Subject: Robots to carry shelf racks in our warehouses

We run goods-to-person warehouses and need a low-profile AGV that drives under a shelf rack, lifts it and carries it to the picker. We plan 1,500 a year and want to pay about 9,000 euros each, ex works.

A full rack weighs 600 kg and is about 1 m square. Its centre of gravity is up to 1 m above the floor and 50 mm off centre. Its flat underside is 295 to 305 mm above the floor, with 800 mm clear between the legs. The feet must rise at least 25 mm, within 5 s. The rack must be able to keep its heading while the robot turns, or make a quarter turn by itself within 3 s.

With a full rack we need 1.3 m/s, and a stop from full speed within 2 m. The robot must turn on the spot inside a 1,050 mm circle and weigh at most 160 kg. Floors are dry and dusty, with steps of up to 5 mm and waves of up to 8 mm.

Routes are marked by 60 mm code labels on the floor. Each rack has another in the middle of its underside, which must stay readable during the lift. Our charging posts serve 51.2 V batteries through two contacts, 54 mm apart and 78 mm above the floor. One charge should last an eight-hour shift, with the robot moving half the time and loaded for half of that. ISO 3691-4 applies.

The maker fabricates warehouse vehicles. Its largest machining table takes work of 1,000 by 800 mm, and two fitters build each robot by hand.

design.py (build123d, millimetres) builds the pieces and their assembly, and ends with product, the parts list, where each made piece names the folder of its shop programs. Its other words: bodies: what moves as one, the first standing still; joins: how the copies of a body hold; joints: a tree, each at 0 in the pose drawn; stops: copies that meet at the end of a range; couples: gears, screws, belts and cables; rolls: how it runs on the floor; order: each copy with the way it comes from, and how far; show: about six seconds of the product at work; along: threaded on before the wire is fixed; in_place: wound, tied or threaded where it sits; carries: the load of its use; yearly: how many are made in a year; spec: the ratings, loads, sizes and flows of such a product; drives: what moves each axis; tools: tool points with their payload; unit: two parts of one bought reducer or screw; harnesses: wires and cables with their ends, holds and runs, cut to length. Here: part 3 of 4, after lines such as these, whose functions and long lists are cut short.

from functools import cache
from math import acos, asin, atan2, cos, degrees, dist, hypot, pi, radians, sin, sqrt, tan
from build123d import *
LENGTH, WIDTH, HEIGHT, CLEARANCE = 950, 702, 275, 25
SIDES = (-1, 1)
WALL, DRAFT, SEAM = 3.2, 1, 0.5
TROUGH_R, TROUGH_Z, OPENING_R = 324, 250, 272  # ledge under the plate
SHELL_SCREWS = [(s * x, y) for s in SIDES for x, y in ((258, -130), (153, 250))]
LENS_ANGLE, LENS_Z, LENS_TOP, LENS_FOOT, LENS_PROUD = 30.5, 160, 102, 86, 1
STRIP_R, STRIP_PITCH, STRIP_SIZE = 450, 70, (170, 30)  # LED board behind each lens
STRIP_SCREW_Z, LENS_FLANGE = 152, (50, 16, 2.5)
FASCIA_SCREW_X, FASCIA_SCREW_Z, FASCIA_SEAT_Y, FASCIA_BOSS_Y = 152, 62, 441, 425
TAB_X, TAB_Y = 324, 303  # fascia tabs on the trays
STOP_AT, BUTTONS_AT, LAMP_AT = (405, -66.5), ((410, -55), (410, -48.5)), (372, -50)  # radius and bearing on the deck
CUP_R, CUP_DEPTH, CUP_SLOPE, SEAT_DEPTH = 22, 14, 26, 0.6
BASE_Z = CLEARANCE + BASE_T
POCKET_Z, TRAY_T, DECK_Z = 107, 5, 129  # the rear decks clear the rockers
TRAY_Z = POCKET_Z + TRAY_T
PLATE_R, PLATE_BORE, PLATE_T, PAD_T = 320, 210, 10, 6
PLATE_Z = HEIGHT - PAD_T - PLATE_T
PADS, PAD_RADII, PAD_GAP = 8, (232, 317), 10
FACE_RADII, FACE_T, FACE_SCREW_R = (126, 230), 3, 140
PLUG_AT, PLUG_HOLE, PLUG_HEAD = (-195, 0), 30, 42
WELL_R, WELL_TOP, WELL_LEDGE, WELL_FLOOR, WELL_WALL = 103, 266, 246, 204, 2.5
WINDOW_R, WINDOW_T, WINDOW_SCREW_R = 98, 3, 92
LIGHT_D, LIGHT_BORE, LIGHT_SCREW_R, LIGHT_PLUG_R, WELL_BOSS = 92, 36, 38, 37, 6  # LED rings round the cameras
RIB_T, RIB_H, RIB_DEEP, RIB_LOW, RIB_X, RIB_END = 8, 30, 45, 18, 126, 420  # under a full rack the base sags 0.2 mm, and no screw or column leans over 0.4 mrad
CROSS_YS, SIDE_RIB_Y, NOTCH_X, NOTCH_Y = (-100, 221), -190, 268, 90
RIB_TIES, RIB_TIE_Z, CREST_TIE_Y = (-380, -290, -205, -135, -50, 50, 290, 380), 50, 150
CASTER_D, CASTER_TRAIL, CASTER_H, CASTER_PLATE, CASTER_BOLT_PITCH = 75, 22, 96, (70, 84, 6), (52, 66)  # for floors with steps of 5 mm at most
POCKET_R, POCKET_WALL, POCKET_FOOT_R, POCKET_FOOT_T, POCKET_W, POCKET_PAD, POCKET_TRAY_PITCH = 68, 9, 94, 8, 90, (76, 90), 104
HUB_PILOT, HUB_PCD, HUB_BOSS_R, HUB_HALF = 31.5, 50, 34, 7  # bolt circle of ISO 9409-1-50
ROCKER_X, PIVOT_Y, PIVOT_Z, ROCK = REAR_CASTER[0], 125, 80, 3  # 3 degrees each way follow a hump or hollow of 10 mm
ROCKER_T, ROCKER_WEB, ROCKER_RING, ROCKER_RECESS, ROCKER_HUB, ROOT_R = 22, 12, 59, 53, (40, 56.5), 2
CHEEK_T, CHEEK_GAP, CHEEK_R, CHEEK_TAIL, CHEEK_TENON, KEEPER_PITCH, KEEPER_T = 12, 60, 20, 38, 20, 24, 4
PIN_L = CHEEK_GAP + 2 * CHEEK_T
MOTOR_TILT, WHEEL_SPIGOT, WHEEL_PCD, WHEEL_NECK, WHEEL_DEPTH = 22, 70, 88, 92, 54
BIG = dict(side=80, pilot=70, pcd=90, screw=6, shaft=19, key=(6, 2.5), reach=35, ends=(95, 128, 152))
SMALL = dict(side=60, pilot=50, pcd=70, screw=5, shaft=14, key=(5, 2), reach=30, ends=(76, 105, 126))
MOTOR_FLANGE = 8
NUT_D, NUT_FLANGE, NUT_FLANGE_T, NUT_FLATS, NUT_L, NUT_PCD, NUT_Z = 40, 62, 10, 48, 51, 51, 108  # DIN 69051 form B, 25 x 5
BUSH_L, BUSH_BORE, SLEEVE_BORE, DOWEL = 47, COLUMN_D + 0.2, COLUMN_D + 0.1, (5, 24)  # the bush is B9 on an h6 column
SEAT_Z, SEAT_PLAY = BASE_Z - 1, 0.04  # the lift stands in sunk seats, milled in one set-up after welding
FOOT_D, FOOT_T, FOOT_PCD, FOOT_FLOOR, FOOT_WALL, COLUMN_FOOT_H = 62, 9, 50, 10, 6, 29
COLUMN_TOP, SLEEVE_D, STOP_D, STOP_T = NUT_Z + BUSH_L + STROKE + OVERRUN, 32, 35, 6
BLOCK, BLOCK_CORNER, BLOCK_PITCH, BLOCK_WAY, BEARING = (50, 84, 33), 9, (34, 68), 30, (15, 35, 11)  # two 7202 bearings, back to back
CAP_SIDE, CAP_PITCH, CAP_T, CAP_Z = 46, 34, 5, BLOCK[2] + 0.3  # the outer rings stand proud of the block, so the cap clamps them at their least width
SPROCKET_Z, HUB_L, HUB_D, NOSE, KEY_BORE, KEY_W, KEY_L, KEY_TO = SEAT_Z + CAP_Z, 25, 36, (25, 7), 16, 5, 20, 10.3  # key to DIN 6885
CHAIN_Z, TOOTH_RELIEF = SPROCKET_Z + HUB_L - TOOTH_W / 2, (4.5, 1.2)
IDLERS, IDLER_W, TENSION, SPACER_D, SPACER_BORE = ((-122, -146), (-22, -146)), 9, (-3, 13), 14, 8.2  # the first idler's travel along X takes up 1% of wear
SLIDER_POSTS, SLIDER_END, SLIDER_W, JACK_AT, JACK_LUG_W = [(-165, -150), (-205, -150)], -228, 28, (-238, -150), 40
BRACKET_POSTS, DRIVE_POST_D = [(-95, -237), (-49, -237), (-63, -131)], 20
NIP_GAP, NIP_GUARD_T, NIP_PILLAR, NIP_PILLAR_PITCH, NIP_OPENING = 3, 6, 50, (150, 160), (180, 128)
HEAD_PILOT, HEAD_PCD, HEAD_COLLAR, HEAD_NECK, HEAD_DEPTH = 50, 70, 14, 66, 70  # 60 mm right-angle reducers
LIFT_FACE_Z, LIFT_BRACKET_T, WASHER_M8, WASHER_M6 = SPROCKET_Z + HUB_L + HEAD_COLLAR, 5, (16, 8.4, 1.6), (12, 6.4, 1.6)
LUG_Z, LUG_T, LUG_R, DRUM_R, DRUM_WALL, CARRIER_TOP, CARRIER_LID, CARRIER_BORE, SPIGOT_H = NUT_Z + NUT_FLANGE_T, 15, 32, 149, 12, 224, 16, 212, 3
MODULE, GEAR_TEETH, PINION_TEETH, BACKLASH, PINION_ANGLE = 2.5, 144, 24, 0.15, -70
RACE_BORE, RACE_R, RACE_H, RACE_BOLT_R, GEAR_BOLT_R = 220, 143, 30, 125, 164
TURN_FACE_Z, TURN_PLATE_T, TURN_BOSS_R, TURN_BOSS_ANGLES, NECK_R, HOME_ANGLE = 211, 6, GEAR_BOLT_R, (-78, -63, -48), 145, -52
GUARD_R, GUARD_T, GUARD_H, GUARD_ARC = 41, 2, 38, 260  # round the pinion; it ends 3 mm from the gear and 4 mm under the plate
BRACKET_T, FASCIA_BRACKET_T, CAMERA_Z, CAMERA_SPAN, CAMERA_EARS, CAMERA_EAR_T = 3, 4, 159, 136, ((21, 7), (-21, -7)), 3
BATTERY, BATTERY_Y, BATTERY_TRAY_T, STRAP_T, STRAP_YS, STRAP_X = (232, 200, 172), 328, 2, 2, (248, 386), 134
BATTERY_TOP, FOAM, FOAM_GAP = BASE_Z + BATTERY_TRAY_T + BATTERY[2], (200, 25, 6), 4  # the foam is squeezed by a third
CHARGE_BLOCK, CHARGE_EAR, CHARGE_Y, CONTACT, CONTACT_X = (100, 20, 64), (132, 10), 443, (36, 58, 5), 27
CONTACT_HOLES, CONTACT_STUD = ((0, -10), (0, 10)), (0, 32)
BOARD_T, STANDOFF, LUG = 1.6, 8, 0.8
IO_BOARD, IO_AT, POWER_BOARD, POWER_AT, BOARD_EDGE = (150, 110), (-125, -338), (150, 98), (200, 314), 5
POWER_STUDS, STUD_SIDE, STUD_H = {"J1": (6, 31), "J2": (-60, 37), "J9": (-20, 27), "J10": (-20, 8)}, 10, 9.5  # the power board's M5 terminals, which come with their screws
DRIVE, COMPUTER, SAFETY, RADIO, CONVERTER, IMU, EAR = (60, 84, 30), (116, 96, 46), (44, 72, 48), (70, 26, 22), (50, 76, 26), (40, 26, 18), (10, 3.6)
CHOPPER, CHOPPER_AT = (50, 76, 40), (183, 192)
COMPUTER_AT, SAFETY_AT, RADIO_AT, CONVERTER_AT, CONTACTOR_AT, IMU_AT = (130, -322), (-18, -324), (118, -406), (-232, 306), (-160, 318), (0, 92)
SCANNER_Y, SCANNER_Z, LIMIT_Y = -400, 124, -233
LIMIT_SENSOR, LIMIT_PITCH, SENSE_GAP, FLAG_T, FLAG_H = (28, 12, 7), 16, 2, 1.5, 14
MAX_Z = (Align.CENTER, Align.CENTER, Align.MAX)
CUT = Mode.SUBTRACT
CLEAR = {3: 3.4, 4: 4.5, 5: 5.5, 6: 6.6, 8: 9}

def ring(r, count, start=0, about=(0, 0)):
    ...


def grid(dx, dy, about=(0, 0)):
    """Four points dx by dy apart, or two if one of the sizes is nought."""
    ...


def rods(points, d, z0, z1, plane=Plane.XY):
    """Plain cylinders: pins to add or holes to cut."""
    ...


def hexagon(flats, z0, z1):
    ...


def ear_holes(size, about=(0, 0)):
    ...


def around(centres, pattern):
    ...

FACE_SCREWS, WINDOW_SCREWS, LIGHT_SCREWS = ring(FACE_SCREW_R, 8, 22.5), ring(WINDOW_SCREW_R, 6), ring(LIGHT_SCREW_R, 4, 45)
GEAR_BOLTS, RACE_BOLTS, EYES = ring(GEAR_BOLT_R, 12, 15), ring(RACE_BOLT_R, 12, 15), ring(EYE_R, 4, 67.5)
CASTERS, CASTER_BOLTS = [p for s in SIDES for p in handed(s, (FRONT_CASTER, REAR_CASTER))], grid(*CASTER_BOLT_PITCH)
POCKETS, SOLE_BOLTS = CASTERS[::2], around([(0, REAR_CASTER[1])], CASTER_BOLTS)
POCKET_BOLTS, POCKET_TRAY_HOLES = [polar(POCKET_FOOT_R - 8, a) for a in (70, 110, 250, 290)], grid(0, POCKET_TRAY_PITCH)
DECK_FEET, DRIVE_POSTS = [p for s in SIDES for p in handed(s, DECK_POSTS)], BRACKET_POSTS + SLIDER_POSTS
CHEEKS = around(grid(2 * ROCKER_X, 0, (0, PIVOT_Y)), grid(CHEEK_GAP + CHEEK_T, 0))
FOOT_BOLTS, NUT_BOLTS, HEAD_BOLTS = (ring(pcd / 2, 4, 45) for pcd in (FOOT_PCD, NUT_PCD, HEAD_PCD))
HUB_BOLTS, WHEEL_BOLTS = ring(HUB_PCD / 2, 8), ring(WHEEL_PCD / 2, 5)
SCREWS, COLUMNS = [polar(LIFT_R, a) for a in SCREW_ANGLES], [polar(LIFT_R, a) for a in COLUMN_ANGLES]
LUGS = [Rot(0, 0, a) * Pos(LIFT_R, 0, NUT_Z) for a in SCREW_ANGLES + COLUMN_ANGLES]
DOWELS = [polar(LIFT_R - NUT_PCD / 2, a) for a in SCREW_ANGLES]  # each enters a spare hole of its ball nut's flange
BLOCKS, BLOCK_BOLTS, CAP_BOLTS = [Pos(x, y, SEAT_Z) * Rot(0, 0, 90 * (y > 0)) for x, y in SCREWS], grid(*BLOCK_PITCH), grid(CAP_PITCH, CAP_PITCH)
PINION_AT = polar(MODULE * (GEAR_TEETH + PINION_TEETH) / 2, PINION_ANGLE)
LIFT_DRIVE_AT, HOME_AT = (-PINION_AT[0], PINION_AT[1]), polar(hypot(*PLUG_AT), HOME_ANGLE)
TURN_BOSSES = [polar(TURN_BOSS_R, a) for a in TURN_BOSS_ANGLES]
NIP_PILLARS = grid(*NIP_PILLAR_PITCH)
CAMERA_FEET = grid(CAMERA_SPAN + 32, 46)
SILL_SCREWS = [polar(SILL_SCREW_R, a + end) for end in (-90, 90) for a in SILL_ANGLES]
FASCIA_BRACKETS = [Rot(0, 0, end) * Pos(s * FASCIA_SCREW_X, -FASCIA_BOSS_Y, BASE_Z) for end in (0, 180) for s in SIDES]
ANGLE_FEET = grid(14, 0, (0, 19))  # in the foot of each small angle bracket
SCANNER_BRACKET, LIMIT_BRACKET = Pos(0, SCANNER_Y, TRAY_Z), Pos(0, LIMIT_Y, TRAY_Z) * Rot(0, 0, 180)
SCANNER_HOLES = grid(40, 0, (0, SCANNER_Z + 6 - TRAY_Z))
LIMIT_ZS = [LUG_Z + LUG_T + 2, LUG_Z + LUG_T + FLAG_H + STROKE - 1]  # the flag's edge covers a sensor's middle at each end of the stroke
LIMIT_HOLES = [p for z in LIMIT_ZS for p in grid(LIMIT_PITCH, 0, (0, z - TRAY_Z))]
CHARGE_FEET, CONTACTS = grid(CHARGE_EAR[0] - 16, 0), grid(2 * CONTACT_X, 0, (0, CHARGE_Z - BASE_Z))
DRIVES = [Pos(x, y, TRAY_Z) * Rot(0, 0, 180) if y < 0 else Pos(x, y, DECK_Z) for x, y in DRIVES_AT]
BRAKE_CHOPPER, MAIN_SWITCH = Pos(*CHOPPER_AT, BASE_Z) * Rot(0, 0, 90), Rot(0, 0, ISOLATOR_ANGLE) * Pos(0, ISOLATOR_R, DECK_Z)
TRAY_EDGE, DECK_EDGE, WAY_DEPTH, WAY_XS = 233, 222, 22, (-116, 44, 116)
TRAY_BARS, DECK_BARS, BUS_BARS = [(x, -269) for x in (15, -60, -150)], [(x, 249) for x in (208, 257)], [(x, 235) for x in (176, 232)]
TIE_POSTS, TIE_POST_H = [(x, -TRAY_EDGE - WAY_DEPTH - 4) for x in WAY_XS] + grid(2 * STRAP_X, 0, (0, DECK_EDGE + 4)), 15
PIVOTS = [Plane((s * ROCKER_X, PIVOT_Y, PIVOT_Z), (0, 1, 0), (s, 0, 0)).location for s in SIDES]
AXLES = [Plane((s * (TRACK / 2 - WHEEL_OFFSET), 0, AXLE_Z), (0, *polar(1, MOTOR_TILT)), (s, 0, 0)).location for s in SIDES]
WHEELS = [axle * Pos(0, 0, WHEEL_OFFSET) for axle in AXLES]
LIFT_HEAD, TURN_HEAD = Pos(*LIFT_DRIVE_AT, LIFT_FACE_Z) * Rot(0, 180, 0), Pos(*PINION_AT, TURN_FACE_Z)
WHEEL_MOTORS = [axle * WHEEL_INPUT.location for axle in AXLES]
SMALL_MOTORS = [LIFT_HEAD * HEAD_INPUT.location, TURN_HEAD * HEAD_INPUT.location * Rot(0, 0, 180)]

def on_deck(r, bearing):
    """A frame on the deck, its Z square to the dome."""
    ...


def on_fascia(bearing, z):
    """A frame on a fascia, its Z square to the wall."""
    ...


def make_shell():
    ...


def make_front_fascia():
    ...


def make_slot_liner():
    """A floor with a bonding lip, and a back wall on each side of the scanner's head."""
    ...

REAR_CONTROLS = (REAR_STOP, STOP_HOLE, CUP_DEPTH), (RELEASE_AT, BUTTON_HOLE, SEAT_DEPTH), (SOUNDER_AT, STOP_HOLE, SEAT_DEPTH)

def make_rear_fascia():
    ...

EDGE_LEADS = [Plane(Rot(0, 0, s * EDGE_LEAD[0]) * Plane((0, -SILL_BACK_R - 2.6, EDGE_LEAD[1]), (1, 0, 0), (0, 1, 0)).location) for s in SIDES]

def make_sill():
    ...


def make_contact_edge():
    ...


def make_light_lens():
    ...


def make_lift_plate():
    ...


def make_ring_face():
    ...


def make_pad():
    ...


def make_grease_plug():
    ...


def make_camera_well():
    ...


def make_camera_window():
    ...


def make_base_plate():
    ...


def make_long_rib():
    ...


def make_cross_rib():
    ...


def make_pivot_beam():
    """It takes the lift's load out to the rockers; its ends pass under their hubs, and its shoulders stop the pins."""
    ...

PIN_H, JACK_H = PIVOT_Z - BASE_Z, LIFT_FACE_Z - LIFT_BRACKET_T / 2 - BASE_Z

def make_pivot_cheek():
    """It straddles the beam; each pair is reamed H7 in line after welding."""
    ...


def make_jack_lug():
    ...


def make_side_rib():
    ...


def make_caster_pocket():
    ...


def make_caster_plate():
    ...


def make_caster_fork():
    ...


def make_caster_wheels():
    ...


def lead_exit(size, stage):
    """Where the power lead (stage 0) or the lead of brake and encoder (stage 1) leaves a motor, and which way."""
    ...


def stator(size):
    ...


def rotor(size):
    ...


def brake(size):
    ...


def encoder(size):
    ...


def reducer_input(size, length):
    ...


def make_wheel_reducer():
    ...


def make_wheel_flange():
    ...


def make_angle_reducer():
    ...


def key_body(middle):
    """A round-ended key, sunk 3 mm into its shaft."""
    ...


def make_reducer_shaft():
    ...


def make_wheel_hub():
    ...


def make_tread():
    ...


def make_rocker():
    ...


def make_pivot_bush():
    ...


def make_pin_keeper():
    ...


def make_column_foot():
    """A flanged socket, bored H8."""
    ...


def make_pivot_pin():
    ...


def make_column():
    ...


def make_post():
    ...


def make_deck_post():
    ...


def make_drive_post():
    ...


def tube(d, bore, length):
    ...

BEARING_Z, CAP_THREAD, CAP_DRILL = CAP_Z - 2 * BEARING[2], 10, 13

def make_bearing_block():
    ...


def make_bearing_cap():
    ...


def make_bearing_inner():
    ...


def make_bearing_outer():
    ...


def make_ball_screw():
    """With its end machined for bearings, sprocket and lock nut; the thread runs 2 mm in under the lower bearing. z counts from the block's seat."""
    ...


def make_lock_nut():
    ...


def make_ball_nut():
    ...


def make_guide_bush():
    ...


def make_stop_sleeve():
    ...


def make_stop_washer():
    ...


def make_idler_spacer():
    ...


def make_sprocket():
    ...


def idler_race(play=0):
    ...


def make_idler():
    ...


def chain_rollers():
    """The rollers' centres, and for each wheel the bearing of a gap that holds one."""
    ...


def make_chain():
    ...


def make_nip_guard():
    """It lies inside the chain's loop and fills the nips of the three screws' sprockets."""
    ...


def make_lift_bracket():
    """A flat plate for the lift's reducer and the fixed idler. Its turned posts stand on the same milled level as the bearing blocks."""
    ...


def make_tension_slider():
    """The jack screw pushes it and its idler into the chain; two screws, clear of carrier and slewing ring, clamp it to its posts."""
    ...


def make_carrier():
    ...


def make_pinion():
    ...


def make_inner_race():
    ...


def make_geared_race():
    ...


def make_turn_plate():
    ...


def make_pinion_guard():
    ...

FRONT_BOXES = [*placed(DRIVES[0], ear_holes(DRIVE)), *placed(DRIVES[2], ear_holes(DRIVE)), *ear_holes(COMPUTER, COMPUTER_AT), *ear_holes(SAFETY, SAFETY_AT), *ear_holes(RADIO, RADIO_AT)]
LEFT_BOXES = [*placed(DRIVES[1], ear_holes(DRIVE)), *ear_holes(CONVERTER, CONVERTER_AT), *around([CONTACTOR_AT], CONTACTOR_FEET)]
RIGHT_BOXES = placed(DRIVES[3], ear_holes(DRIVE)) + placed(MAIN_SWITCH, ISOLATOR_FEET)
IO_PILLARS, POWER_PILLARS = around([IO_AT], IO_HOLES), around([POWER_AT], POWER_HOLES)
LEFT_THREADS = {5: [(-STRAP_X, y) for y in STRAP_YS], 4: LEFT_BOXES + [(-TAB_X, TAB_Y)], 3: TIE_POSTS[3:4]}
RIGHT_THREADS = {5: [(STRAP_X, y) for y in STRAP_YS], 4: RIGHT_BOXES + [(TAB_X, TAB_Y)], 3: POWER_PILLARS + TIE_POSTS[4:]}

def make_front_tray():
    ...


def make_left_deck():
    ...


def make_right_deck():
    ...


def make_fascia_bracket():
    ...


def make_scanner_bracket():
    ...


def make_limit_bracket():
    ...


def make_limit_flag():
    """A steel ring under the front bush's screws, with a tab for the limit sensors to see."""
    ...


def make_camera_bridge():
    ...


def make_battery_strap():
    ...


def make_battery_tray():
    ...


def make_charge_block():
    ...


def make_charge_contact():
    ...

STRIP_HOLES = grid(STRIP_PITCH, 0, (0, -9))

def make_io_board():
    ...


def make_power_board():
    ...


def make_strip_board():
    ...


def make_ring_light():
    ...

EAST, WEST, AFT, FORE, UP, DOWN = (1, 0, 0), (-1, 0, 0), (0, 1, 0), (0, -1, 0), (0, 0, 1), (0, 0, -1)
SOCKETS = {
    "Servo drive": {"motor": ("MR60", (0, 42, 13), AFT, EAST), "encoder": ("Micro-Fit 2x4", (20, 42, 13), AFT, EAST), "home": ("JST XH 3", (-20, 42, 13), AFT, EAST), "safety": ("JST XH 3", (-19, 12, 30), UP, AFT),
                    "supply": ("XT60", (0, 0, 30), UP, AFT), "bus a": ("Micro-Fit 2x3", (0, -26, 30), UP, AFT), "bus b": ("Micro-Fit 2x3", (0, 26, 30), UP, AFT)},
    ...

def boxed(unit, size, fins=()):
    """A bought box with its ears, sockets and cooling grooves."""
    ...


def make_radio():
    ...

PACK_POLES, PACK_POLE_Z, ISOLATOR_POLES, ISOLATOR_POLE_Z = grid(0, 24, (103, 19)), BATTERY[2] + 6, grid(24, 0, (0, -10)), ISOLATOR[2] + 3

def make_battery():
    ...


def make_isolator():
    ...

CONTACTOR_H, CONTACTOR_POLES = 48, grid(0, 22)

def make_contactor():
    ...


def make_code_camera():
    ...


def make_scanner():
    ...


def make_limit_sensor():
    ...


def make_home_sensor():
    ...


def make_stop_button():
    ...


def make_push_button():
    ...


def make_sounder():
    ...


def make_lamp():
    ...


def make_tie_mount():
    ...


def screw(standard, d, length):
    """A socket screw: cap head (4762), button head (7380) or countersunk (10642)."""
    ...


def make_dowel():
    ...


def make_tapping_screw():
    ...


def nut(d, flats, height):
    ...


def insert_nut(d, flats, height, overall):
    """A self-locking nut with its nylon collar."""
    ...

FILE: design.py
@cache
def standoff(length, stud):
    """An M3 hexagon pillar, tapped at the top, with a stud of that length or a second tapped hole below."""
    with BuildPart() as post:
        add(hexagon(5.5, 0, length))
        add(rods([(0, 0)], 3, length - min(length - 1.5, 10), length), mode=CUT)
        add(rods([(0, 0)], 3, -stud, 0) if stud else rods([(0, 0)], 3, 0, 10), mode=Mode.ADD if stud else CUT)
    return post.part


# ---------------------------------------------------------------- plugs: their nets from pin 1 on

BUS = ("+24V", "CANH", "STO1", "GND", "CANL", "STO2")
IO_PLUGS = {
    "J1": ("24V_IN", "GND"), "J2": BUS, "J3": BUS,
    "J4": ("+24V_S", "TEST1", "TEST2", "EDGE_F", "STO1", "COIL", "STATE", "GND", "STOP1", "STOP2", "EDGE_R", "STO2", "RESET",
           "LEFT_A", "LEFT_B", "RIGHT_A", "RIGHT_B", "LOWERED", "RAISED", "PRE1", "PRE2", "MIRROR", "RELEASE", "GND"),
    "J5": ("LINK1", "LINK2", "EDGE_F", "EDGE_R", "COIL", "WAKE1", "STOP1", "STOP2", "GND", "GND", "GND", "WAKE2"),
    "J6": ("TEST1", "TEST2", "WAKE1", "+24V_S", "+24V_S", "LINK1", "LINK2", "WAKE2", "RESET", "LAMP"),
    "J7": ("+24V_S", "LIGHT_L", "+24V_S", "LIGHT_R"),
    "J8": ("+5V", "GND", "TO_IMU", "FROM_IMU", "+24V_S", "RING_UP", "+24V_S", "RING_DOWN"),
    "J9": ("+24V_S", "GND", "LOWERED", "+24V_S", "GND", "RAISED"),
    "J10": ("LEFT_A", "LEFT_B", "RELEASE", "RIGHT_A", "RIGHT_B", "RELEASE", "+24V_S", "RELEASE", "+24V_S", "SOUNDER", "+24V_S", "MIRROR", "PRE1", "PRE2"),
}


# ---------------------------------------------------------------- assembly

FLIP = Rot(180, 0, 0)
CAMERAS = [Pos(0, 0, CAMERA_Z), Pos(0, 0, CAMERA_Z - BRACKET_T) * Rot(0, 180, 0)]
LOW_PILLAR = 45
RING_LIGHTS = [Pos(0, 0, WELL_FLOOR + WELL_BOSS), Pos(0, 0, CAMERA_Z - BRACKET_T - LOW_PILLAR) * FLIP]
STRIPS = [Rot(0, 0, s * LENS_ANGLE) * Plane.XZ.offset(STRIP_R - BOARD_T).location * Pos(0, STRIP_SCREW_Z - STRIP_HOLES[0][1]) for s in SIDES]
BACK_STOP, RELEASE, SOUNDER = (Rot(0, 0, 180) * on_fascia(*at) * Pos(0, 0, -deep) for at, _, deep in REAR_CONTROLS)
STOPS = [on_deck(*STOP_AT) * Pos(0, 0, -CUP_DEPTH), BACK_STOP]
BUTTONS, LAMP = [*(on_deck(*at) * Pos(0, 0, -SEAT_DEPTH) for at in BUTTONS_AT), RELEASE], on_deck(*LAMP_AT) * Pos(0, 0, -SEAT_DEPTH)
CHARGE_CONTACTS = [Plane((x, CHARGE_Y + CHARGE_BLOCK[1] / 2, BASE_Z + z), WEST, AFT).location for x, z in CONTACTS]
LIMITS = [Plane((0, LIMIT_Y, z), WEST, AFT).location for z in LIMIT_ZS]
SCANNER, PACK, HOME = Pos(0, SCANNER_Y, SCANNER_Z), Pos(0, BATTERY_Y, BASE_Z + BATTERY_TRAY_T), Pos(*HOME_AT, TURN_FACE_Z + TURN_PLATE_T)


def before_socket(drive, socket):
    """A mount in line with a drive's socket, so that no flexing reaches the plug."""
    x, y, _ = SOCKETS["Servo drive"][socket][1]
    return DRIVES[drive - 1] * Pos(x, y + 46) * Rot(0, 0, 90)


def on_wheel_motor(k, stage):
    return WHEEL_MOTORS[k - 1] * Plane((BIG["side"] / 2, lead_exit(BIG, stage).origin.Y, 12 - BIG["ends"][2]), UP, EAST).location


def on_plate_motor(behind):
    return Pos(PINION_AT[0] + HEAD_NECK + behind, PINION_AT[1], TURN_FACE_Z - HEAD_DEPTH + SMALL["side"] / 2) * Rot(0, 0, 90)


# Adhesive tie mounts, each with the piece that it sticks to; bundles lie along their X
LEADS = ("motor", "encoder")
MOUNTS = {
    **{f"{name}{n}": ("Battery-1", Pos(x, y, BATTERY_TOP)) for name, y in (("over", 292), ("main", 313)) for n, x in enumerate((90, 0, -90), 1)},
    **{f"pack{n}": ("Battery-1", Pos(s * 70, 272, BATTERY_TOP)) for n, s in enumerate(SIDES, 1)},
    **{name: ("Front tray-1", Pos(s * 232, y, TRAY_Z)) for name, s, y in (("lift_a", -1, -244), ("lift_48", -1, -265), ("lift_b", -1, -286), ("plate_48", 1, -246), ("plate_b", 1, -270))},
    "aisle": ("Left deck-1", Pos(-192, 284, DECK_Z) * Rot(0, 0, 90)), "panel": ("Left deck-1", Pos(-194, 345, DECK_Z) * Rot(0, 0, 90)),
    "floor1": ("Base plate-1", Pos(WAY_XS[1], -185, BASE_Z) * Rot(0, 0, 90)), "floor2": ("Base plate-1", Pos(-60, 98, BASE_Z)),
    **{f"roof{n}": ("Shell-1", Rot(0, 0, a) * Pos(0, 16 - TROUGH_R, TROUGH_Z) * FLIP) for n, a in enumerate((32, 14, -6, -26), 1)},
    # Each lead that crosses a joint is tied on its motor (_on) and again on the frame (_off)
    **{f"{hand}_{lead}_on": (f"Wheel encoder-{k}", on_wheel_motor(k, stage)) for k, hand in ((1, "left"), (2, "right")) for stage, lead in enumerate(LEADS)},
    **{f"plate_{lead}_on": (f"Servo {part}-2", on_plate_motor(behind)) for lead, part, behind in (("home", "motor", 42), ("motor", "motor", SMALL["ends"][0] - 12), ("encoder", "brake", SMALL["ends"][1] - 12))},
    **{f"{hand}_{lead}_off": (f"{hand.title()} deck-1", before_socket(drive, lead)) for drive, hand in ((2, "left"), (4, "right")) for lead in LEADS},
    **{f"plate_{lead}_off": ("Front tray-1", before_socket(3, lead)) for lead in ("home", *LEADS)},
    "lift_motor_off": ("Front tray-1", Pos(-252, -330, TRAY_Z)), "lift_encoder_off": ("Front tray-1", Pos(-282, -310, TRAY_Z)),
}


def on(frames, points, z, part, turn=Location()):
    """Copies of a part at height z over the given points of each frame."""
    return [frame * Pos(x, y, z) * turn * part for frame in frames for x, y in points]


def at(points, z, part, turn=Location()):
    return on([Location()], points, z, part, turn)


def each(frames, part, z=0, turn=Location()):
    return on(frames, [(0, 0)], z, part, turn)


if __name__ == "__main__":
    gaps = chain_rollers()[1]
    spindles = [Pos(x, y, SEAT_Z) * Rot(0, 0, gaps[k]) for (x, y), k in zip(SCREWS, (0, 1, 5))]
    idlers = [Pos(x, y, CHAIN_Z) * Rot(0, 0, gaps[k]) for (x, y), k in zip(IDLERS, (2, 4))]
    shafts = [LIFT_HEAD * Rot(0, 0, 180 - gaps[3]), TURN_HEAD * Rot(0, 0, PINION_ANGLE + 180 + 180 / PINION_TEETH)]
    bearings = [b * Pos(0, 0, BEARING_Z + k * BEARING[2]) for b in BLOCKS for k in (0, 1)]
    jack = Plane((0, JACK_AT[1], BASE_Z + JACK_H), AFT, WEST).location
    ends = [Rot(0, 0, 0), Rot(0, 0, 180)]
    upright, plate_top = Rot(90, 0, 0), PLATE_Z + PLATE_T
    assembly = Compound(children=[
        make_base_plate(),  # Base plate-1
        *at(grid(2 * RIB_X, 0), BASE_Z, make_long_rib(), Rot(0, 0, 90) * upright),  # Long rib
        *at([(0, y) for y in CROSS_YS], BASE_Z, make_cross_rib(), upright),  # Cross rib
        *each([Pos(0, SIDE_RIB_Y) * end for end in ends], make_side_rib(), BASE_Z, upright),  # Side rib
        Pos(0, PIVOT_Y, BASE_Z) * upright * make_pivot_beam(),  # Pivot beam-1
        *at(CHEEKS, BASE_Z, make_pivot_cheek(), Rot(0, 0, 90) * upright),  # Pivot cheek
        Pos(*JACK_AT, BASE_Z) * Rot(0, 0, 90) * upright * make_jack_lug(),  # Jack lug-1
        Pos(0, BATTERY_Y, BASE_Z) * make_battery_tray(),  # Battery tray-1

        *at(POCKETS, 0, make_caster_pocket()),  # Caster pocket
        *at(CASTERS, 0, make_caster_plate()),  # Caster plate
        *at(CASTERS, 0, make_caster_fork()),  # Caster fork
        *at(around(CASTERS, [(0, CASTER_TRAIL)]), CASTER_D / 2, make_caster_wheels(), Rot(0, 90, 0)),  # Caster wheels
        *at(around(CASTERS, CASTER_BOLTS), CASTER_H - CASTER_PLATE[2], screw(4762, 8, 16), FLIP),  # Caster screw
        *at(around(POCKETS, POCKET_BOLTS), BASE_Z + POCKET_FOOT_T, screw(4762, 6, 16)),  # Pocket screw
        *at(COLUMNS, SEAT_Z, make_column_foot()),  # Column foot
        *at(COLUMNS, SEAT_Z + FOOT_FLOOR, make_column()),  # Column
        *at(COLUMNS, SEAT_Z, screw(10642, 8, 25), FLIP),  # Socket screw
        *at(around(COLUMNS, FOOT_BOLTS), SEAT_Z + FOOT_T, screw(4762, 6, 16)),  # Foot screw
        *at(SHELL_SCREWS, BASE_Z, make_post()),  # Post
        *at(DECK_FEET, BASE_Z, make_deck_post()),  # Deck post
        *at(SHELL_SCREWS + DECK_FEET, CLEARANCE, screw(10642, 5, 20), FLIP),  # Post screw
        *at(DECK_FEET, DECK_Z, screw(10642, 5, 20)),  # Post screw
        *at(grid(2 * ROCKER_X, 0), 0, make_rocker()),  # Rocker
        *each([pivot * turn for pivot in PIVOTS for turn in (Location(), FLIP)], make_pivot_bush(), ROCKER_HUB[1] / 2),  # Pivot bush
        *each(PIVOTS, make_pivot_pin(), -PIN_L / 2),  # Pivot pin
        *each(PIVOTS, make_pin_keeper(), PIN_L / 2),  # Pin keeper
        *on(PIVOTS, [(0, 0), (KEEPER_PITCH, 0)], PIN_L / 2 + KEEPER_T, screw(7380, 8, 16)),  # Keeper screw
        *each(AXLES, make_wheel_reducer()),  # Wheel reducer
        *each(AXLES, make_wheel_flange()),  # Wheel flange
        *each(WHEEL_MOTORS, reducer_input(BIG, WHEEL_NECK - 16)),  # Wheel reducer input
        *on(AXLES, WHEEL_BOLTS, ROCKER_WEB, screw(4762, 6, 25)),  # Wheel reducer screw
        *each(WHEEL_MOTORS, stator(BIG)),  # Wheel motor
        *each(WHEEL_MOTORS, rotor(BIG)),  # Wheel rotor
        *each(WHEEL_MOTORS, brake(BIG)),  # Wheel brake
        *each(WHEEL_MOTORS, encoder(BIG)),  # Wheel encoder
        *on(WHEEL_MOTORS, ring(BIG["pcd"] / 2, 4, 45), -MOTOR_FLANGE, screw(4762, 6, 20), FLIP),  # Wheel motor screw
        *each(WHEELS, make_wheel_hub()),  # Wheel hub
        *each(WHEELS, make_tread()),  # Tread
        *on(WHEELS, HUB_BOLTS, HUB_HALF, screw(4762, 6, 25)),  # Hub screw
        *each(BLOCKS, make_bearing_block()),  # Bearing block
        *each(BLOCKS, make_bearing_cap(), CAP_Z),  # Bearing cap
        *on(BLOCKS, CAP_BOLTS, CAP_Z + CAP_T, screw(4762, 4, 12)),  # Cap screw
        *on(BLOCKS, BLOCK_BOLTS, BLOCK[2], screw(4762, 6, 40)),  # Block screw
        *each(bearings, make_bearing_outer()),  # Bearing outer ring
        *each(bearings, make_bearing_inner()),  # Bearing inner ring
        *each(spindles, make_ball_screw()),  # Ball screw
        *each(spindles, make_lock_nut(), BEARING_Z),  # Lock nut
        *each(spindles, make_sprocket(), CAP_Z),  # Sprocket
        *each(shafts[:1], make_sprocket(), HEAD_COLLAR + HUB_L, FLIP),  # Sprocket
        *each(spindles, key_body(HUB_L / 2), CAP_Z),  # Key
        *each(shafts, key_body(HUB_L / 2), HEAD_COLLAR),  # Key
        Pos(0, 0, CHAIN_Z) * make_chain(),  # Chain-1
        *at(DRIVE_POSTS, SEAT_Z, make_drive_post()),  # Drive post
        Pos(0, 0, LIFT_FACE_Z - LIFT_BRACKET_T) * make_lift_bracket(),  # Lift bracket-1
        *at(DRIVE_POSTS, CLEARANCE, screw(10642, 6, 20), FLIP),  # Lift bracket screw
        *at(BRACKET_POSTS, LIFT_FACE_Z, screw(10642, 6, 20)),  # Lift bracket screw
        Pos(0, 0, LIFT_FACE_Z - LIFT_BRACKET_T) * make_tension_slider(),  # Tension slider-1
        *at(SLIDER_POSTS, LIFT_FACE_Z, tube(*WASHER_M6)),  # Slider washer
        *at(SLIDER_POSTS, LIFT_FACE_Z + WASHER_M6[2], screw(4762, 6, 20)),  # Slider screw
        *each([jack], screw(4762, 5, 40), 40 - SLIDER_END),  # Jack screw
        *each([jack], nut(5, 8, 4.7), RIB_T / 2 - JACK_AT[0]),  # Jack nut
        *each(idlers, make_idler()),  # Idler
        *each(idlers, idler_race()),  # Idler race
        *each(idlers, make_idler_spacer(), IDLER_W / 2),  # Idler spacer
        *at(IDLERS, LIFT_FACE_Z, tube(*WASHER_M8)),  # Idler washer
        *at(IDLERS, LIFT_FACE_Z + WASHER_M8[2], screw(7380, 8, 35)),  # Idler screw
        *each(idlers, insert_nut(8, 13, 6.8, 9.2), -IDLER_W / 2, FLIP),  # Idler nut
        *at(NIP_PILLARS, BASE_Z, standoff(NIP_PILLAR, 6)),  # Guard pillar
        Pos(0, 0, BASE_Z + NIP_PILLAR) * make_nip_guard(),  # Nip guard-1
        *at(NIP_PILLARS, BASE_Z + NIP_PILLAR + NIP_GUARD_T, screw(7380, 3, 12)),  # Guard screw
        *each([LIFT_HEAD], make_angle_reducer()),  # Lift reducer
        *each([TURN_HEAD], make_angle_reducer()),  # Plate reducer
        *each(shafts[:1], make_reducer_shaft()),  # Lift reducer shaft
        *each(shafts[1:], make_reducer_shaft()),  # Plate reducer shaft
        *each(SMALL_MOTORS[:1], reducer_input(SMALL, HEAD_NECK - 9)),  # Lift reducer input
        *each(SMALL_MOTORS[1:], reducer_input(SMALL, HEAD_NECK - 9)),  # Plate reducer input
        *on([LIFT_HEAD], HEAD_BOLTS, LIFT_BRACKET_T, screw(7380, 5, 16)),  # Reducer screw
        *on([TURN_HEAD], HEAD_BOLTS, TURN_PLATE_T, screw(7380, 5, 16)),  # Reducer screw
        *each(shafts, tube(22, CLEAR[6], 2), HEAD_COLLAR + HUB_L),  # Shaft washer
        *each(shafts, screw(7380, 6, 12), HEAD_COLLAR + HUB_L + 2),  # Shaft screw
        *each(SMALL_MOTORS, stator(SMALL)),  # Servo motor
        *each(SMALL_MOTORS, rotor(SMALL)),  # Servo rotor
        *each(SMALL_MOTORS, brake(SMALL)),  # Servo brake
        *each(SMALL_MOTORS, encoder(SMALL)),  # Servo encoder
        *on(SMALL_MOTORS, ring(SMALL["pcd"] / 2, 4, 45), -MOTOR_FLANGE, screw(4762, 5, 20), FLIP),  # Servo motor screw
        *at(COLUMNS, SEAT_Z + COLUMN_FOOT_H, make_stop_sleeve()),  # Stop sleeve
        *at(COLUMNS, COLUMN_TOP, make_stop_washer()),  # Stop washer
        *at(COLUMNS, COLUMN_TOP + STOP_T, screw(7380, 8, 20)),  # Column screw
        make_carrier(),  # Carrier-1
        *each(LUGS[:3], make_ball_nut()),  # Ball nut
        *each(LUGS[3:], make_guide_bush()),  # Guide bush
        *at(DOWELS, LUG_Z + LUG_T - DOWEL[1], make_dowel()),  # Dowel
        Pos(*COLUMNS[2], LUG_Z + LUG_T) * make_limit_flag(),  # Limit flag-1
        *on(LUGS[3:5], NUT_BOLTS, NUT_FLANGE_T + LUG_T, screw(4762, 6, 25)),  # Lug screw
        *on(LUGS[5:], NUT_BOLTS, NUT_FLANGE_T + LUG_T + FLAG_T, screw(4762, 6, 25)),  # Lug screw
        *on(LUGS[:3], NUT_BOLTS, NUT_FLANGE_T + LUG_T, screw(4762, 6, 25)),  # Lug screw
        Pos(0, 0, TURN_FACE_Z) * make_turn_plate(),  # Turn plate-1
        Pos(*PINION_AT, TURN_FACE_Z + TURN_PLATE_T) * Rot(0, 0, PINION_ANGLE - GUARD_ARC / 2) * make_pinion_guard(),  # Pinion guard-1
        *at(TURN_BOSSES, TURN_FACE_Z + TURN_PLATE_T, tube(*WASHER_M8)),  # Turn plate washer
        *at(TURN_BOSSES, TURN_FACE_Z + TURN_PLATE_T + WASHER_M8[2], screw(7380, 8, 20)),  # Turn plate screw
        *each(shafts[1:], make_pinion(), HEAD_COLLAR),  # Pinion
        *each([HOME], make_home_sensor()),  # Home sensor
        *each([HOME], nut(12, 17, 4), -TURN_PLATE_T - 4),  # Home sensor nut
        make_inner_race(),  # Inner race-1
        make_geared_race(),  # Geared race-1
        *at(RACE_BOLTS, CARRIER_TOP + RACE_H - 9, screw(4762, 8, 35)),  # Race screw
        Pos(0, 0, PLATE_Z) * make_lift_plate(),  # Lift plate-1
        *at(GEAR_BOLTS, plate_top, screw(10642, 8, 25)),  # Plate screw
        Pos(0, 0, plate_top) * make_ring_face(),  # Ring face-1
        *at(FACE_SCREWS, plate_top + FACE_T, screw(10642, 3, 10)),  # Face screw
        *each([Rot(0, 0, 360 * (k + 0.5) / PADS) for k in range(PADS)], make_pad(), plate_top),  # Pad
        Pos(*PLUG_AT, plate_top) * make_grease_plug(),  # Grease plug-1
        make_camera_bridge(),  # Camera bridge-1
        *at(CAMERA_FEET, BASE_Z + BRACKET_T, screw(4762, 5, 10)),  # Camera bridge screw
        *each(CAMERAS, make_code_camera()),  # Code camera
        *on(CAMERAS, CAMERA_EARS, CAMERA_EAR_T, screw(4762, 3, 6)),  # Camera screw
        *at(LIGHT_SCREWS, CAMERA_Z, standoff(WELL_FLOOR - CAMERA_Z, 8)),  # Upper pillar
        *at(LIGHT_SCREWS, CAMERA_Z - BRACKET_T - LOW_PILLAR, standoff(LOW_PILLAR, 0)),  # Lower pillar
        make_camera_well(),  # Camera well-1
        *each(RING_LIGHTS, make_ring_light()),  # Ring light
        *on(RING_LIGHTS[:1], LIGHT_SCREWS, BOARD_T, screw(4762, 3, 16)),  # Well screw
        *on(RING_LIGHTS[1:], LIGHT_SCREWS, BOARD_T, screw(4762, 3, 6)),  # Camera screw
        Pos(0, 0, WELL_LEDGE) * make_camera_window(),  # Camera window-1
        *at(WINDOW_SCREWS, WELL_LEDGE + WINDOW_T, make_tapping_screw()),  # Window screw
        Pos(*IMU_AT, BASE_Z) * boxed("Inertial sensor", IMU),  # Inertial sensor-1
        *at(ear_holes(IMU, IMU_AT), BASE_Z + EAR[1], screw(4762, 4, 8)),  # Inertial sensor screw
        Pos(0, 0, POCKET_Z) * make_front_tray(),  # Front tray-1
        Pos(0, 0, DECK_Z - TRAY_T) * make_left_deck(),  # Left deck-1
        Pos(0, 0, DECK_Z - TRAY_T) * make_right_deck(),  # Right deck-1
        *at(around(POCKETS, POCKET_TRAY_HOLES), TRAY_Z, screw(7380, 5, 16)),  # Tray screw
        *each(DRIVES, boxed("Servo drive", DRIVE, (12, 18, 24))),  # Servo drive
        Pos(*COMPUTER_AT, TRAY_Z) * boxed("Computer", COMPUTER, range(-28, 53, 8)),  # Computer-1
        Pos(*SAFETY_AT, TRAY_Z) * boxed("Safety controller", SAFETY),  # Safety controller-1
        Pos(*RADIO_AT, TRAY_Z) * make_radio(),  # Radio-1
        Pos(*CONVERTER_AT, DECK_Z) * boxed("Converter", CONVERTER, (-18, -11, 11, 18)),  # Converter-1
        Pos(*CONTACTOR_AT, DECK_Z) * make_contactor(),  # Contactor-1
        *each([MAIN_SWITCH], make_isolator()),  # Isolator
        *each([BRAKE_CHOPPER], boxed("Brake chopper", CHOPPER, (-18, -11, 11, 18))),  # Brake chopper
        *at(FRONT_BOXES, TRAY_Z + EAR[1], screw(4762, 4, 8)),  # Unit screw
        *at(LEFT_BOXES + RIGHT_BOXES, DECK_Z + EAR[1], screw(4762, 4, 8)),  # Unit screw
        *on([BRAKE_CHOPPER], ear_holes(CHOPPER), EAR[1], screw(4762, 4, 8)),  # Unit screw
        *at(around([CONTACTOR_AT], CONTACTOR_POLES), DECK_Z + CONTACTOR_H + LUG, screw(7380, 5, 6)),  # Terminal screw
        *on([MAIN_SWITCH], ISOLATOR_POLES, ISOLATOR_POLE_Z + LUG, screw(7380, 5, 6)),  # Terminal screw
        *on([PACK], PACK_POLES, PACK_POLE_Z + LUG, screw(7380, 5, 6)),  # Terminal screw
        *at(IO_PILLARS, TRAY_Z, standoff(STANDOFF, 4.5)),  # Board pillar
        *at(POWER_PILLARS, DECK_Z, standoff(STANDOFF, 4.5)),  # Board pillar
        Pos(*IO_AT, TRAY_Z + STANDOFF) * make_io_board(),  # IO board-1
        Pos(*POWER_AT, DECK_Z + STANDOFF) * make_power_board(),  # Power board-1
        *at(IO_PILLARS, TRAY_Z + STANDOFF + BOARD_T, screw(4762, 3, 6)),  # Board screw
        *at(POWER_PILLARS, DECK_Z + STANDOFF + BOARD_T, screw(4762, 3, 6)),  # Board screw
        *each([SCANNER_BRACKET], make_scanner_bracket()),  # Scanner bracket
        *each([SCANNER], make_scanner()),  # Scanner
        *on([SCANNER_BRACKET * upright], SCANNER_HOLES, -BRACKET_T, screw(7380, 4, 8), FLIP),  # Scanner screw
        *each([LIMIT_BRACKET], make_limit_bracket()),  # Limit bracket
        *each(LIMITS, make_limit_sensor()),  # Limit sensor
        *on([LIMIT_BRACKET * upright], LIMIT_HOLES, LIMIT_SENSOR[2], screw(10642, 3, 10)),  # Limit sensor screw
        *each(FASCIA_BRACKETS, make_fascia_bracket()),  # Fascia bracket
        *on([SCANNER_BRACKET, LIMIT_BRACKET], ANGLE_FEET, BRACKET_T, screw(4762, 4, 8)),  # Bracket screw
        *on(FASCIA_BRACKETS, ANGLE_FEET, FASCIA_BRACKET_T, screw(4762, 4, 8)),  # Bracket screw
        *each([PACK], make_battery()),  # Battery
        *at([(0, y) for y in STRAP_YS], 0, make_battery_strap()),  # Battery strap
        *at([(0, y) for y in STRAP_YS], BATTERY_TOP + FOAM_GAP, Box(*FOAM, align=MAX_Z)),  # Strap foam
        *at(LEFT_THREADS[5] + RIGHT_THREADS[5], DECK_Z + STRAP_T, screw(4762, 5, 8)),  # Strap screw
        Pos(0, CHARGE_Y, BASE_Z) * make_charge_block(),  # Charge block-1
        *at(around([(0, CHARGE_Y)], CHARGE_FEET), BASE_Z + CHARGE_EAR[1], screw(7380, 5, 16)),  # Charge block screw
        *each(CHARGE_CONTACTS, make_charge_contact()),  # Charge contact
        *on(CHARGE_CONTACTS, CONTACT_HOLES, CONTACT[2], screw(10642, 4, 16)),  # Contact screw
        *on(CHARGE_CONTACTS, [CONTACT_STUD], CONTACT[2] + LUG, screw(7380, 5, 6)),  # Terminal screw
        *each(ends, make_sill()),  # Sill
        *each(ends, make_contact_edge()),  # Contact edge
        *at(SILL_SCREWS, BASE_Z + WALL, screw(7380, 4, 8)),  # Sill screw
        make_front_fascia(),  # Front fascia-1
        make_slot_liner(),  # Slot liner-1
        ends[1] * make_rear_fascia(),  # Rear fascia-1
        *on([end * upright for end in ends], grid(2 * FASCIA_SCREW_X, 0, (0, FASCIA_SCREW_Z)), FASCIA_SEAT_Y, screw(7380, 4, 20)),  # Fascia screw
        *at(grid(2 * TAB_X, 0, (0, -TAB_Y)), TRAY_Z + 2, screw(7380, 4, 8)),  # Tab screw
        *at(grid(2 * TAB_X, 0, (0, TAB_Y)), DECK_Z + 2, screw(7380, 4, 8)),  # Tab screw
        *each([Rot(0, 0, s * LENS_ANGLE) for s in SIDES], make_light_lens()),  # Light lens
        *each(STRIPS, make_strip_board()),  # Strip board
        *on(STRIPS, STRIP_HOLES, 0, make_tapping_screw(), FLIP),  # Strip screw
        make_shell(),  # Shell-1
        *at(SHELL_SCREWS, TROUGH_Z + WALL, screw(7380, 5, 10)),  # Shell screw
        *each(STOPS, make_stop_button()),  # Stop button
        *each(STOPS, nut(22, 26, 5), -WALL - 5),  # Stop button nut
        *each(BUTTONS, make_push_button()),  # Push button
        *each(BUTTONS, nut(19, 22, 3), -WALL - 3),  # Push button nut
        *each([SOUNDER], make_sounder()),  # Sounder
        *each([SOUNDER], nut(22, 26, 5), -WALL - 5),  # Sounder nut
        *each([LAMP], make_lamp()),  # Lamp
        *each([LAMP], nut(8, 13, 4), -WALL - 4),  # Lamp nut
        *each([frame for _, frame in MOUNTS.values()], make_tie_mount()),  # Tie mount
        *at(TIE_POSTS[:3], TRAY_Z, standoff(TIE_POST_H, 4.5)),  # Tie post
        *at(TIE_POSTS[3:], DECK_Z, standoff(TIE_POST_H, 4.5)),  # Tie post
    ])


# ---------------------------------------------------------------- wiring

def end(copy, by, frame, point=(0, 0, 0), out=UP, row=EAST, **more):
    turn = lambda way: tuple((frame * Pos(way)).position - frame.position)
    return {"on": copy, "by": by, "at": tuple((frame * Pos(point)).position), "out": turn(out), "row": turn(row), **more}


def plug(copy, socket):
    unit, k = copy.rsplit("-")
    places = {"Computer": (*COMPUTER_AT, TRAY_Z), "Safety controller": (*SAFETY_AT, TRAY_Z), "Radio": (*RADIO_AT, TRAY_Z), "Converter": (*CONVERTER_AT, DECK_Z), "Contactor": (*CONTACTOR_AT, DECK_Z), "Inertial sensor": (*IMU_AT, BASE_Z)}
    frames = {"Servo drive": DRIVES, "Code camera": CAMERAS, "Battery": [PACK], "Brake chopper": [BRAKE_CHOPPER]}.get(unit) or [Pos(places[unit])]
    by, *place = SOCKETS[unit][socket]
    return end(copy, by, frames[int(k) - 1], *place, keyed="labelled, and cut to length")


def io(ref):
    return {"board": "IO board-1", "ref": ref, "keyed": "labelled, and cut to length"}


def fused(ref):
    return {**io(ref), "board": "Power board-1"}


def stud(ref, out):
    """A ring lug on one of the power board's M5 terminals."""
    return ring_lug("Power board-1", Pos(*POWER_AT, DECK_Z + STANDOFF), POWER_STUDS[ref], BOARD_T + STUD_H, out)


def ring_lug(copy, frame, point, z, out):
    return end(copy, "ring M5", frame, (*point, z), out, UP)


def tie(copy, point, along):
    return {"tie": copy, "at": point, "along": along}


def mounts(**radii):
    """Releasable ties on the named mounts, round bundles of these radii."""
    return {name: tie(f"Tie mount-{k}", tuple((frame * Pos(0, 0, 5 + radii[name])).position), tuple(frame.x_axis.direction)) for k, (name, (_, frame)) in enumerate(MOUNTS.items(), 1) if name in radii}


def rib_ties(side, r):
    copy = f"Long rib-{1 + (side > 0)}"
    beside = {f"rib{n}": tie(copy, (side * (RIB_X - RIB_T / 2 - r), y, RIB_TIE_Z + 8), AFT) for n, y in enumerate(RIB_TIES[2:6], 1)}
    return {**beside, "crest": tie(copy, (side * RIB_X, CREST_TIE_Y, BASE_Z + RIB_DEEP + r), AFT)}


def on_rib(y):
    return tie("Long rib-1", (-RIB_X, y, BASE_Z + RIB_H + 1.9), AFT)


def post(k, r):
    x, y = TIE_POSTS[k - 1]
    return tie(f"Tie post-{k}", (x, y + (r + 5) * (1 if y < 0 else -1), (TRAY_Z if y < 0 else DECK_Z) + TIE_POST_H - 4), UP)


def on_bridge(side, r):
    return tie("Camera bridge-1", (side * (CAMERA_SPAN + BRACKET_T) / 2, -35 - r, 110), UP)


def braid(*via):
    return {"via": list(via), "cover": "braid"}


def supply(net, a, b, size, amps):
    """Two wires between XT plugs, whose pin 1 is minus."""
    return [[net, f"{a}.2", f"{b}.2", f"{size} silicone red", amps], ["GND", f"{a}.1", f"{b}.1", f"{size} silicone black", amps]]


def colour(net, n):
    return "red" if net[0] == "+" else "black" if net == "GND" else ("white", "yellow", "blue", "grey", "violet", "orange")[n % 6]


def signals(ref, pins, to, first=1, last=""):
    """Single wires from those pins of a plug on the IO board, which has its name, to the pins of another end in turn; last renames the last one's net."""
    return [[IO_PLUGS[ref][pin - 1] + last * (pin == pins[-1]), f"{ref}.{pin}", f"{to}.{n}", f"AWG24 {colour(IO_PLUGS[ref][pin - 1], pin)}", 0.2] for n, pin in enumerate(pins, first)]


def bus_wires(a, b, amps):
    return [[net, f"{a}.{n}", f"{b}.{n}", *((f"AWG24 {colour(net, n)}", 0.05) if net[0] == "S" else (f"AWG20 {colour(net, n)}", amps))] for n, net in enumerate(BUS, 1) if net[0] != "C"]


def cable(kind, a, b, nets, pins_a=range(1, 9), pins_b=range(1, 9), amps=0.1):
    return {"kind": kind, "from": a, "to": b, "cores": [[net, str(p), str(q), c, amps] for net, p, q, c in zip(nets, pins_a, pins_b, ("brown", "white", "green", "yellow", "grey", "pink", "blue", "red"))]}


def can(a, b, pins_a=(2, 5), pins_b=(2, 5)):
    return cable("2x0.14 twisted pair", a, b, ("CANH", "CANL"), pins_a, pins_b)


def harness(name, ends, holds, runs, wires=(), cables=(), after="Strap screw-1"):
    return {"name": name, "after": after, "ends": ends, "holds": holds, "runs": runs, "wires": list(wires), "cables": list(cables)}


def motor_leads(name, kind, k, drive, power_run, encoder_run):
    frame, size, gauge, amps, r = (WHEEL_MOTORS[k - 1], BIG, "AWG14", 19, 4.2) if kind == "Wheel" else (SMALL_MOTORS[k - 1], SMALL, "AWG16", 10, 3.4)
    elbow = Pos(0, 6, -5) * Rot(-90, 0, 0) if name == "Plate" else Location()  # the plate motor's glands are turned upward
    exits = [frame * lead_exit(size, stage).location * elbow for stage in (0, 1)]
    holds = [{side: hold for side in ("on", "off") for hold in mounts(**{f"{name.lower()}_{lead}_{side}": radius}).values()} for lead, radius in zip(LEADS, (r, 2.5))]
    phases = [[net, f"motor.{n}", f"drive.{n}", f"{gauge} silicone {c}", amps] for n, (net, c) in enumerate(zip("UVW", ("brown", "black", "grey")), 1)]
    return [harness(f"{name} motor", {"motor": end(f"{kind} motor-{k}", "lead", exits[0]), "drive": plug(f"Servo drive-{drive}", "motor")}, holds[0], [braid("motor", *power_run, "drive")], phases, after="Turn plate screw-1"),
            harness(f"{name} encoder", {"encoder": end(f"{kind} brake-{k}", "lead", exits[1]), "drive": plug(f"Servo drive-{drive}", "encoder")}, holds[1], [["encoder", *encoder_run, "drive"]],
                    cables=[cable("6x0.14 screened robot cable", "encoder", "drive", ("ENC_5V", "ENC_0V", "DATA+", "DATA-", "BRAKE+", "BRAKE-"), amps=0.45)], after="Turn plate screw-1")]


def edge_plug(s, out, mates):
    """One half of the inline plug pair of a contact edge, on top of the left rib."""
    return end("Long rib-1", "JST SM 2", Pos(-RIB_X, s * 335, BASE_Z + RIB_H + 4), out=(0, s * out, 0), mates=mates, fitted_in_place=out > 0)


def edge_lead(name, k, s):
    lead = Rot(0, 0, 90 + 90 * s) * EDGE_LEADS[k - 1].location
    return harness(f"{name.title()} edge", {"edge": end(f"Contact edge-{k}", "lead", lead), "plug": edge_plug(s, 1, f"Main loom.{name}")}, {"rib": on_rib(s * RIB_TIES[-1])},
                   [["edge", 86, "rib", 34, "plug"]], cables=[cable("2x0.14 cable", "edge", "plug", (f"EDGE_{name[0].upper()}", "GND"))])

# Rails: 51.2 V from the battery (60 A fuse) through the isolator to the power board, and through the contactor and a fuse each to the four servo drives (25, 25, 15, 15 A)
# and the braking chopper (25 A). Each wheel drive draws 17 A at rated power and limits its supply to 25 A; all ways at rated power together take 54.5 A.
# 24 V, 5 A from the converter to the IO board, and along the CAN bus to computer, drive logic and brakes; the IO board makes 5 V and 3.3 V, and fuses 24 V for sensors and lights at 1.5 A.
# The pack keeps its charge contacts dead until it is docked. What it can't take back in braking, the chopper burns from 62 V on.
# Each motor has a lead for its phases and one for encoder and brake to its drive; the plate's drive reads the home sensor.
# Both stop buttons (two channels), the contact edges and the scanner go to the safety controller, which drops the contactor and the drives' STO inputs.
# To start, it checks the contactor's mirror contact, and charges the drives through the power board's relay and resistor for a second.
# It reads both wheels' encoders (A, B) and both limit sensors, and chooses the scanner's field from them on two complementary pairs.
# The robot turns on the spot to go back. It reverses only onto the charger, where the safety controller holds it to 0.03 m/s: it then stops in 1 mm, within the contact edge's stroke.
# The IO board drives lights and sounder, and reads limit sensors and inertial sensor. No fans.
# One push button wakes the battery and one resets. The third, while held, opens the wheel brakes with STO on, without computer or CAN bus; a flat pack takes a hand charger first.
# The CAN bus runs plate drive, computer, IO board, lift drive, left drive, battery, right drive; the two end drives terminate it.
WHEEL_AMPS, SERVO_AMPS, AUX_AMPS = 17, 9, 2.5
DRIVE_AMPS = 2 * (WHEEL_AMPS + SERVO_AMPS)
HARNESSES = [
    harness("Battery lead", {"pack": ring_lug("Battery-1", PACK, PACK_POLES[1], PACK_POLE_Z, EAST), "switch": ring_lug("Isolator-1", MAIN_SWITCH, ISOLATOR_POLES[0], ISOLATOR_POLE_Z, FORE)}, {},
            [["pack", 77, "switch"]], [["PACK", "pack.1", "switch.1", "AWG8 silicone red", DRIVE_AMPS + AUX_AMPS]]),
    harness("Isolator lead", {"switch": ring_lug("Isolator-1", MAIN_SWITCH, ISOLATOR_POLES[1], ISOLATOR_POLE_Z, FORE), "J1": stud("J1", FORE)}, {},
            [["switch", 135, (182, 325, 190), (200, 304, 176), "J1"]], [["VBAT", "switch.1", "J1.1", "AWG8 silicone red", DRIVE_AMPS + AUX_AMPS]]),
    harness("Battery return", {"pack": ring_lug("Battery-1", PACK, PACK_POLES[0], PACK_POLE_Z, EAST), "J2": stud("J2", EAST)}, {},
            [["pack", 115, (165, 344, 192), "J2"]], [["GND", "pack.1", "J2.1", "AWG8 silicone black", DRIVE_AMPS + AUX_AMPS]]),
    harness("Contactor loop", {"J9": stud("J9", WEST), "J10": stud("J10", WEST), **{f"pole{n}": ring_lug("Contactor-1", Pos(*CONTACTOR_AT, DECK_Z), p, CONTACTOR_H, EAST) for n, p in enumerate(CONTACTOR_POLES, 1)}},
            mounts(main1=5.4, main2=5.4, main3=5.4), [["J9", 120, "main1"], ["J10", 115, "main1"], ["main1", 91, "main2", 91, "main3"], ["main3", 81, "pole1"], ["main3", 79, "pole2"]],
            [["VSW", "J10.1", "pole1.1", "AWG8 silicone orange", DRIVE_AMPS], ["VBAT", "J9.1", "pole2.1", "AWG8 silicone red", DRIVE_AMPS]]),
    harness("Charge lead", {"pack": plug("Battery-1", "charge"), **{pole: end(f"Charge contact-{k}", "ring M5", CHARGE_CONTACTS[k - 1], (*CONTACT_STUD, CONTACT[2]), AFT, UP) for k, pole in ((1, "minus"), (2, "plus"))}}, {},
            [["pack", 77, "minus"], ["pack", 77, "plus"]], [["GND", "pack.1", "minus.1", "AWG12 silicone black", 25], ["CHARGE", "pack.2", "plus.1", "AWG12 silicone red", 25]]),
    harness("Rear power", {"J3": fused("J3"), "J8": fused("J8"), "drive": plug("Servo drive-2", "supply"), "converter": plug("Converter-1", "in")},
            {**mounts(over1=4.8, over2=4.8, over3=4.8), **{f"bar{n}": tie("Left deck-1", (-x, y, DECK_Z + 5.2), EAST) for n, (x, y) in enumerate(DECK_BARS, 1)}},
            [["J3", 95, "over1"], ["J8", 220, (225, 315, 205), (160, 296, 216), "over1"], braid("over1", 91, "over2", 91, "over3"), ["over3", 185, (-190, 298, 212), "converter"],
             braid("over3", 170, (-145, 280, 195), (-175, 258, 152), "bar1", 49, "bar2", 145, (-292, 215, 196), "drive")],
            supply("V_LEFT", "J3", "drive", "AWG12", WHEEL_AMPS) + supply("V_AUX", "J8", "converter", "AWG18", AUX_AMPS)),
    harness("Right power", {"J7": fused("J7"), "drive": plug("Servo drive-4", "supply")}, {"deck": tie("Right deck-1", (*DECK_BARS[1], DECK_Z + 5.2), EAST)},
            [braid("J7", 120, (230, 274, 182), (226, 260, 150), "deck", 145, (288, 215, 196), "drive")], supply("V_RIGHT", "J7", "drive", "AWG12", WHEEL_AMPS)),
    harness("Front power", {"J4": fused("J4"), "J5": fused("J5"), "J6": fused("J6"), "lift": plug("Servo drive-1", "supply"), "plate": plug("Servo drive-3", "supply"), "chopper": plug("Brake chopper-1", "link")},
            {"deck": post(5, 5.3), **rib_ties(1, 4), "way": post(3, 4), **mounts(lift_48=3, plate_48=3), **{f"bar{n}": tie("Front tray-1", (x, y, TRAY_Z + 3), EAST) for n, (x, y) in enumerate(TRAY_BARS, 1)}},
            [["J4", 130, (166, 260, 184), (142, 232, 178), "deck"], ["J5", 155, (174, 258, 192), (142, 231, 186), "deck"], ["J6", 185, (184, 258, 202), (142, 230, 195), "deck"], ["deck", 90, (154, 200, 104), "chopper"],
             braid("deck", 105, (132, 200, 96), "crest", 110, (119, 100, 78), "rib4", 101, "rib3", 86, "rib2", 71, "rib1", 90, "way"),
             ["way", 125, (95, -262, 136), (50, -269, 116), "bar1", 76, "bar2", 91, "bar3", 85, "lift_48", 125, (-270, -243, 150), (-290, -226, 172), "lift"], ["way", 135, (140, -248, 138), "plate_48", 150, (278, -228, 150), (294, -190, 176), "plate"]],
            supply("V_LIFT", "J4", "lift", "AWG16", SERVO_AMPS) + supply("V_PLATE", "J5", "plate", "AWG16", SERVO_AMPS) + supply("V_CHOPPER", "J6", "chopper", "AWG12", 5)),  # the chopper's 35 A pulses last a second
    *motor_leads("Left", "Wheel", 1, 2, (50, "on", 185, (-256, 280, 192), (-284, 310, 160), "off", 34), (26, "on", 225, (-250, 285, 216), (-268, 322, 175), "off", 39)),
    *motor_leads("Right", "Wheel", 2, 4, (50, "on", 215, (256, 280, 212), (284, 316, 170), "off", 34), (26, "on", 220, (256, 285, 194), (294, 322, 162), "off", 39)),
    *motor_leads("Lift", "Servo", 1, 1, (140, (-208, -300, 162), "off", 100, (-290, -322, 134)), (125, (-236, -285, 160), "off", 67)),
    *motor_leads("Plate", "Servo", 2, 3, (58, "on", 255, (212, -285, 170), (262, -318, 146), "off", 34), (57, "on", 220, (228, -275, 176), (256, -312, 150), "off", 39)),
    harness("Home sensor", {"sensor": end("Home sensor-1", "lead", HOME, (0, 0, -TURN_PLATE_T - 7), DOWN), "drive": plug("Servo drive-3", "home")}, mounts(plate_home_on=1.9, plate_home_off=1.9),
            [["sensor", 115, (148, -146, 176), "plate_home_on", 290, (200, -290, 174), (268, -322, 146), "plate_home_off", 46, "drive"]], cables=[cable("3x0.14 robot cable", "sensor", "drive", ("+24V", "GND", "HOME"))], after="Turn plate screw-1"),
    harness("Main loom", {"J1": io("J1"), "J5": io("J5"), "J8": io("J8"), "J10": io("J10"), "lift": plug("Servo drive-1", "bus a"), "left_in": plug("Servo drive-2", "bus a"), "left_out": plug("Servo drive-2", "bus b"),
                          "right": plug("Servo drive-4", "bus a"), "left_safe": plug("Servo drive-2", "safety"), "right_safe": plug("Servo drive-4", "safety"), "relay": fused("J11"),
                          "pack": plug("Battery-1", "bus"), "converter": plug("Converter-1", "out"), "coil": plug("Contactor-1", "coil"), "imu": plug("Inertial sensor-1", "data"),
                          "up": {"board": "Ring light-1", "ref": "J1"}, "down": {"board": "Ring light-2", "ref": "J1"}, "stop": end("Stop button-2", "ferrule", BACK_STOP, (0, 0, -34), DOWN, pitch=4),
                          "release": end("Push button-3", "ferrule", RELEASE, (0, 0, -28), DOWN, pitch=6), "sounder": end("Sounder-1", "ferrule", SOUNDER, (0, 0, -28), DOWN, pitch=6),
                          "front": edge_plug(-1, -1, "Front edge.plug"), "rear": edge_plug(1, -1, "Rear edge.plug")},
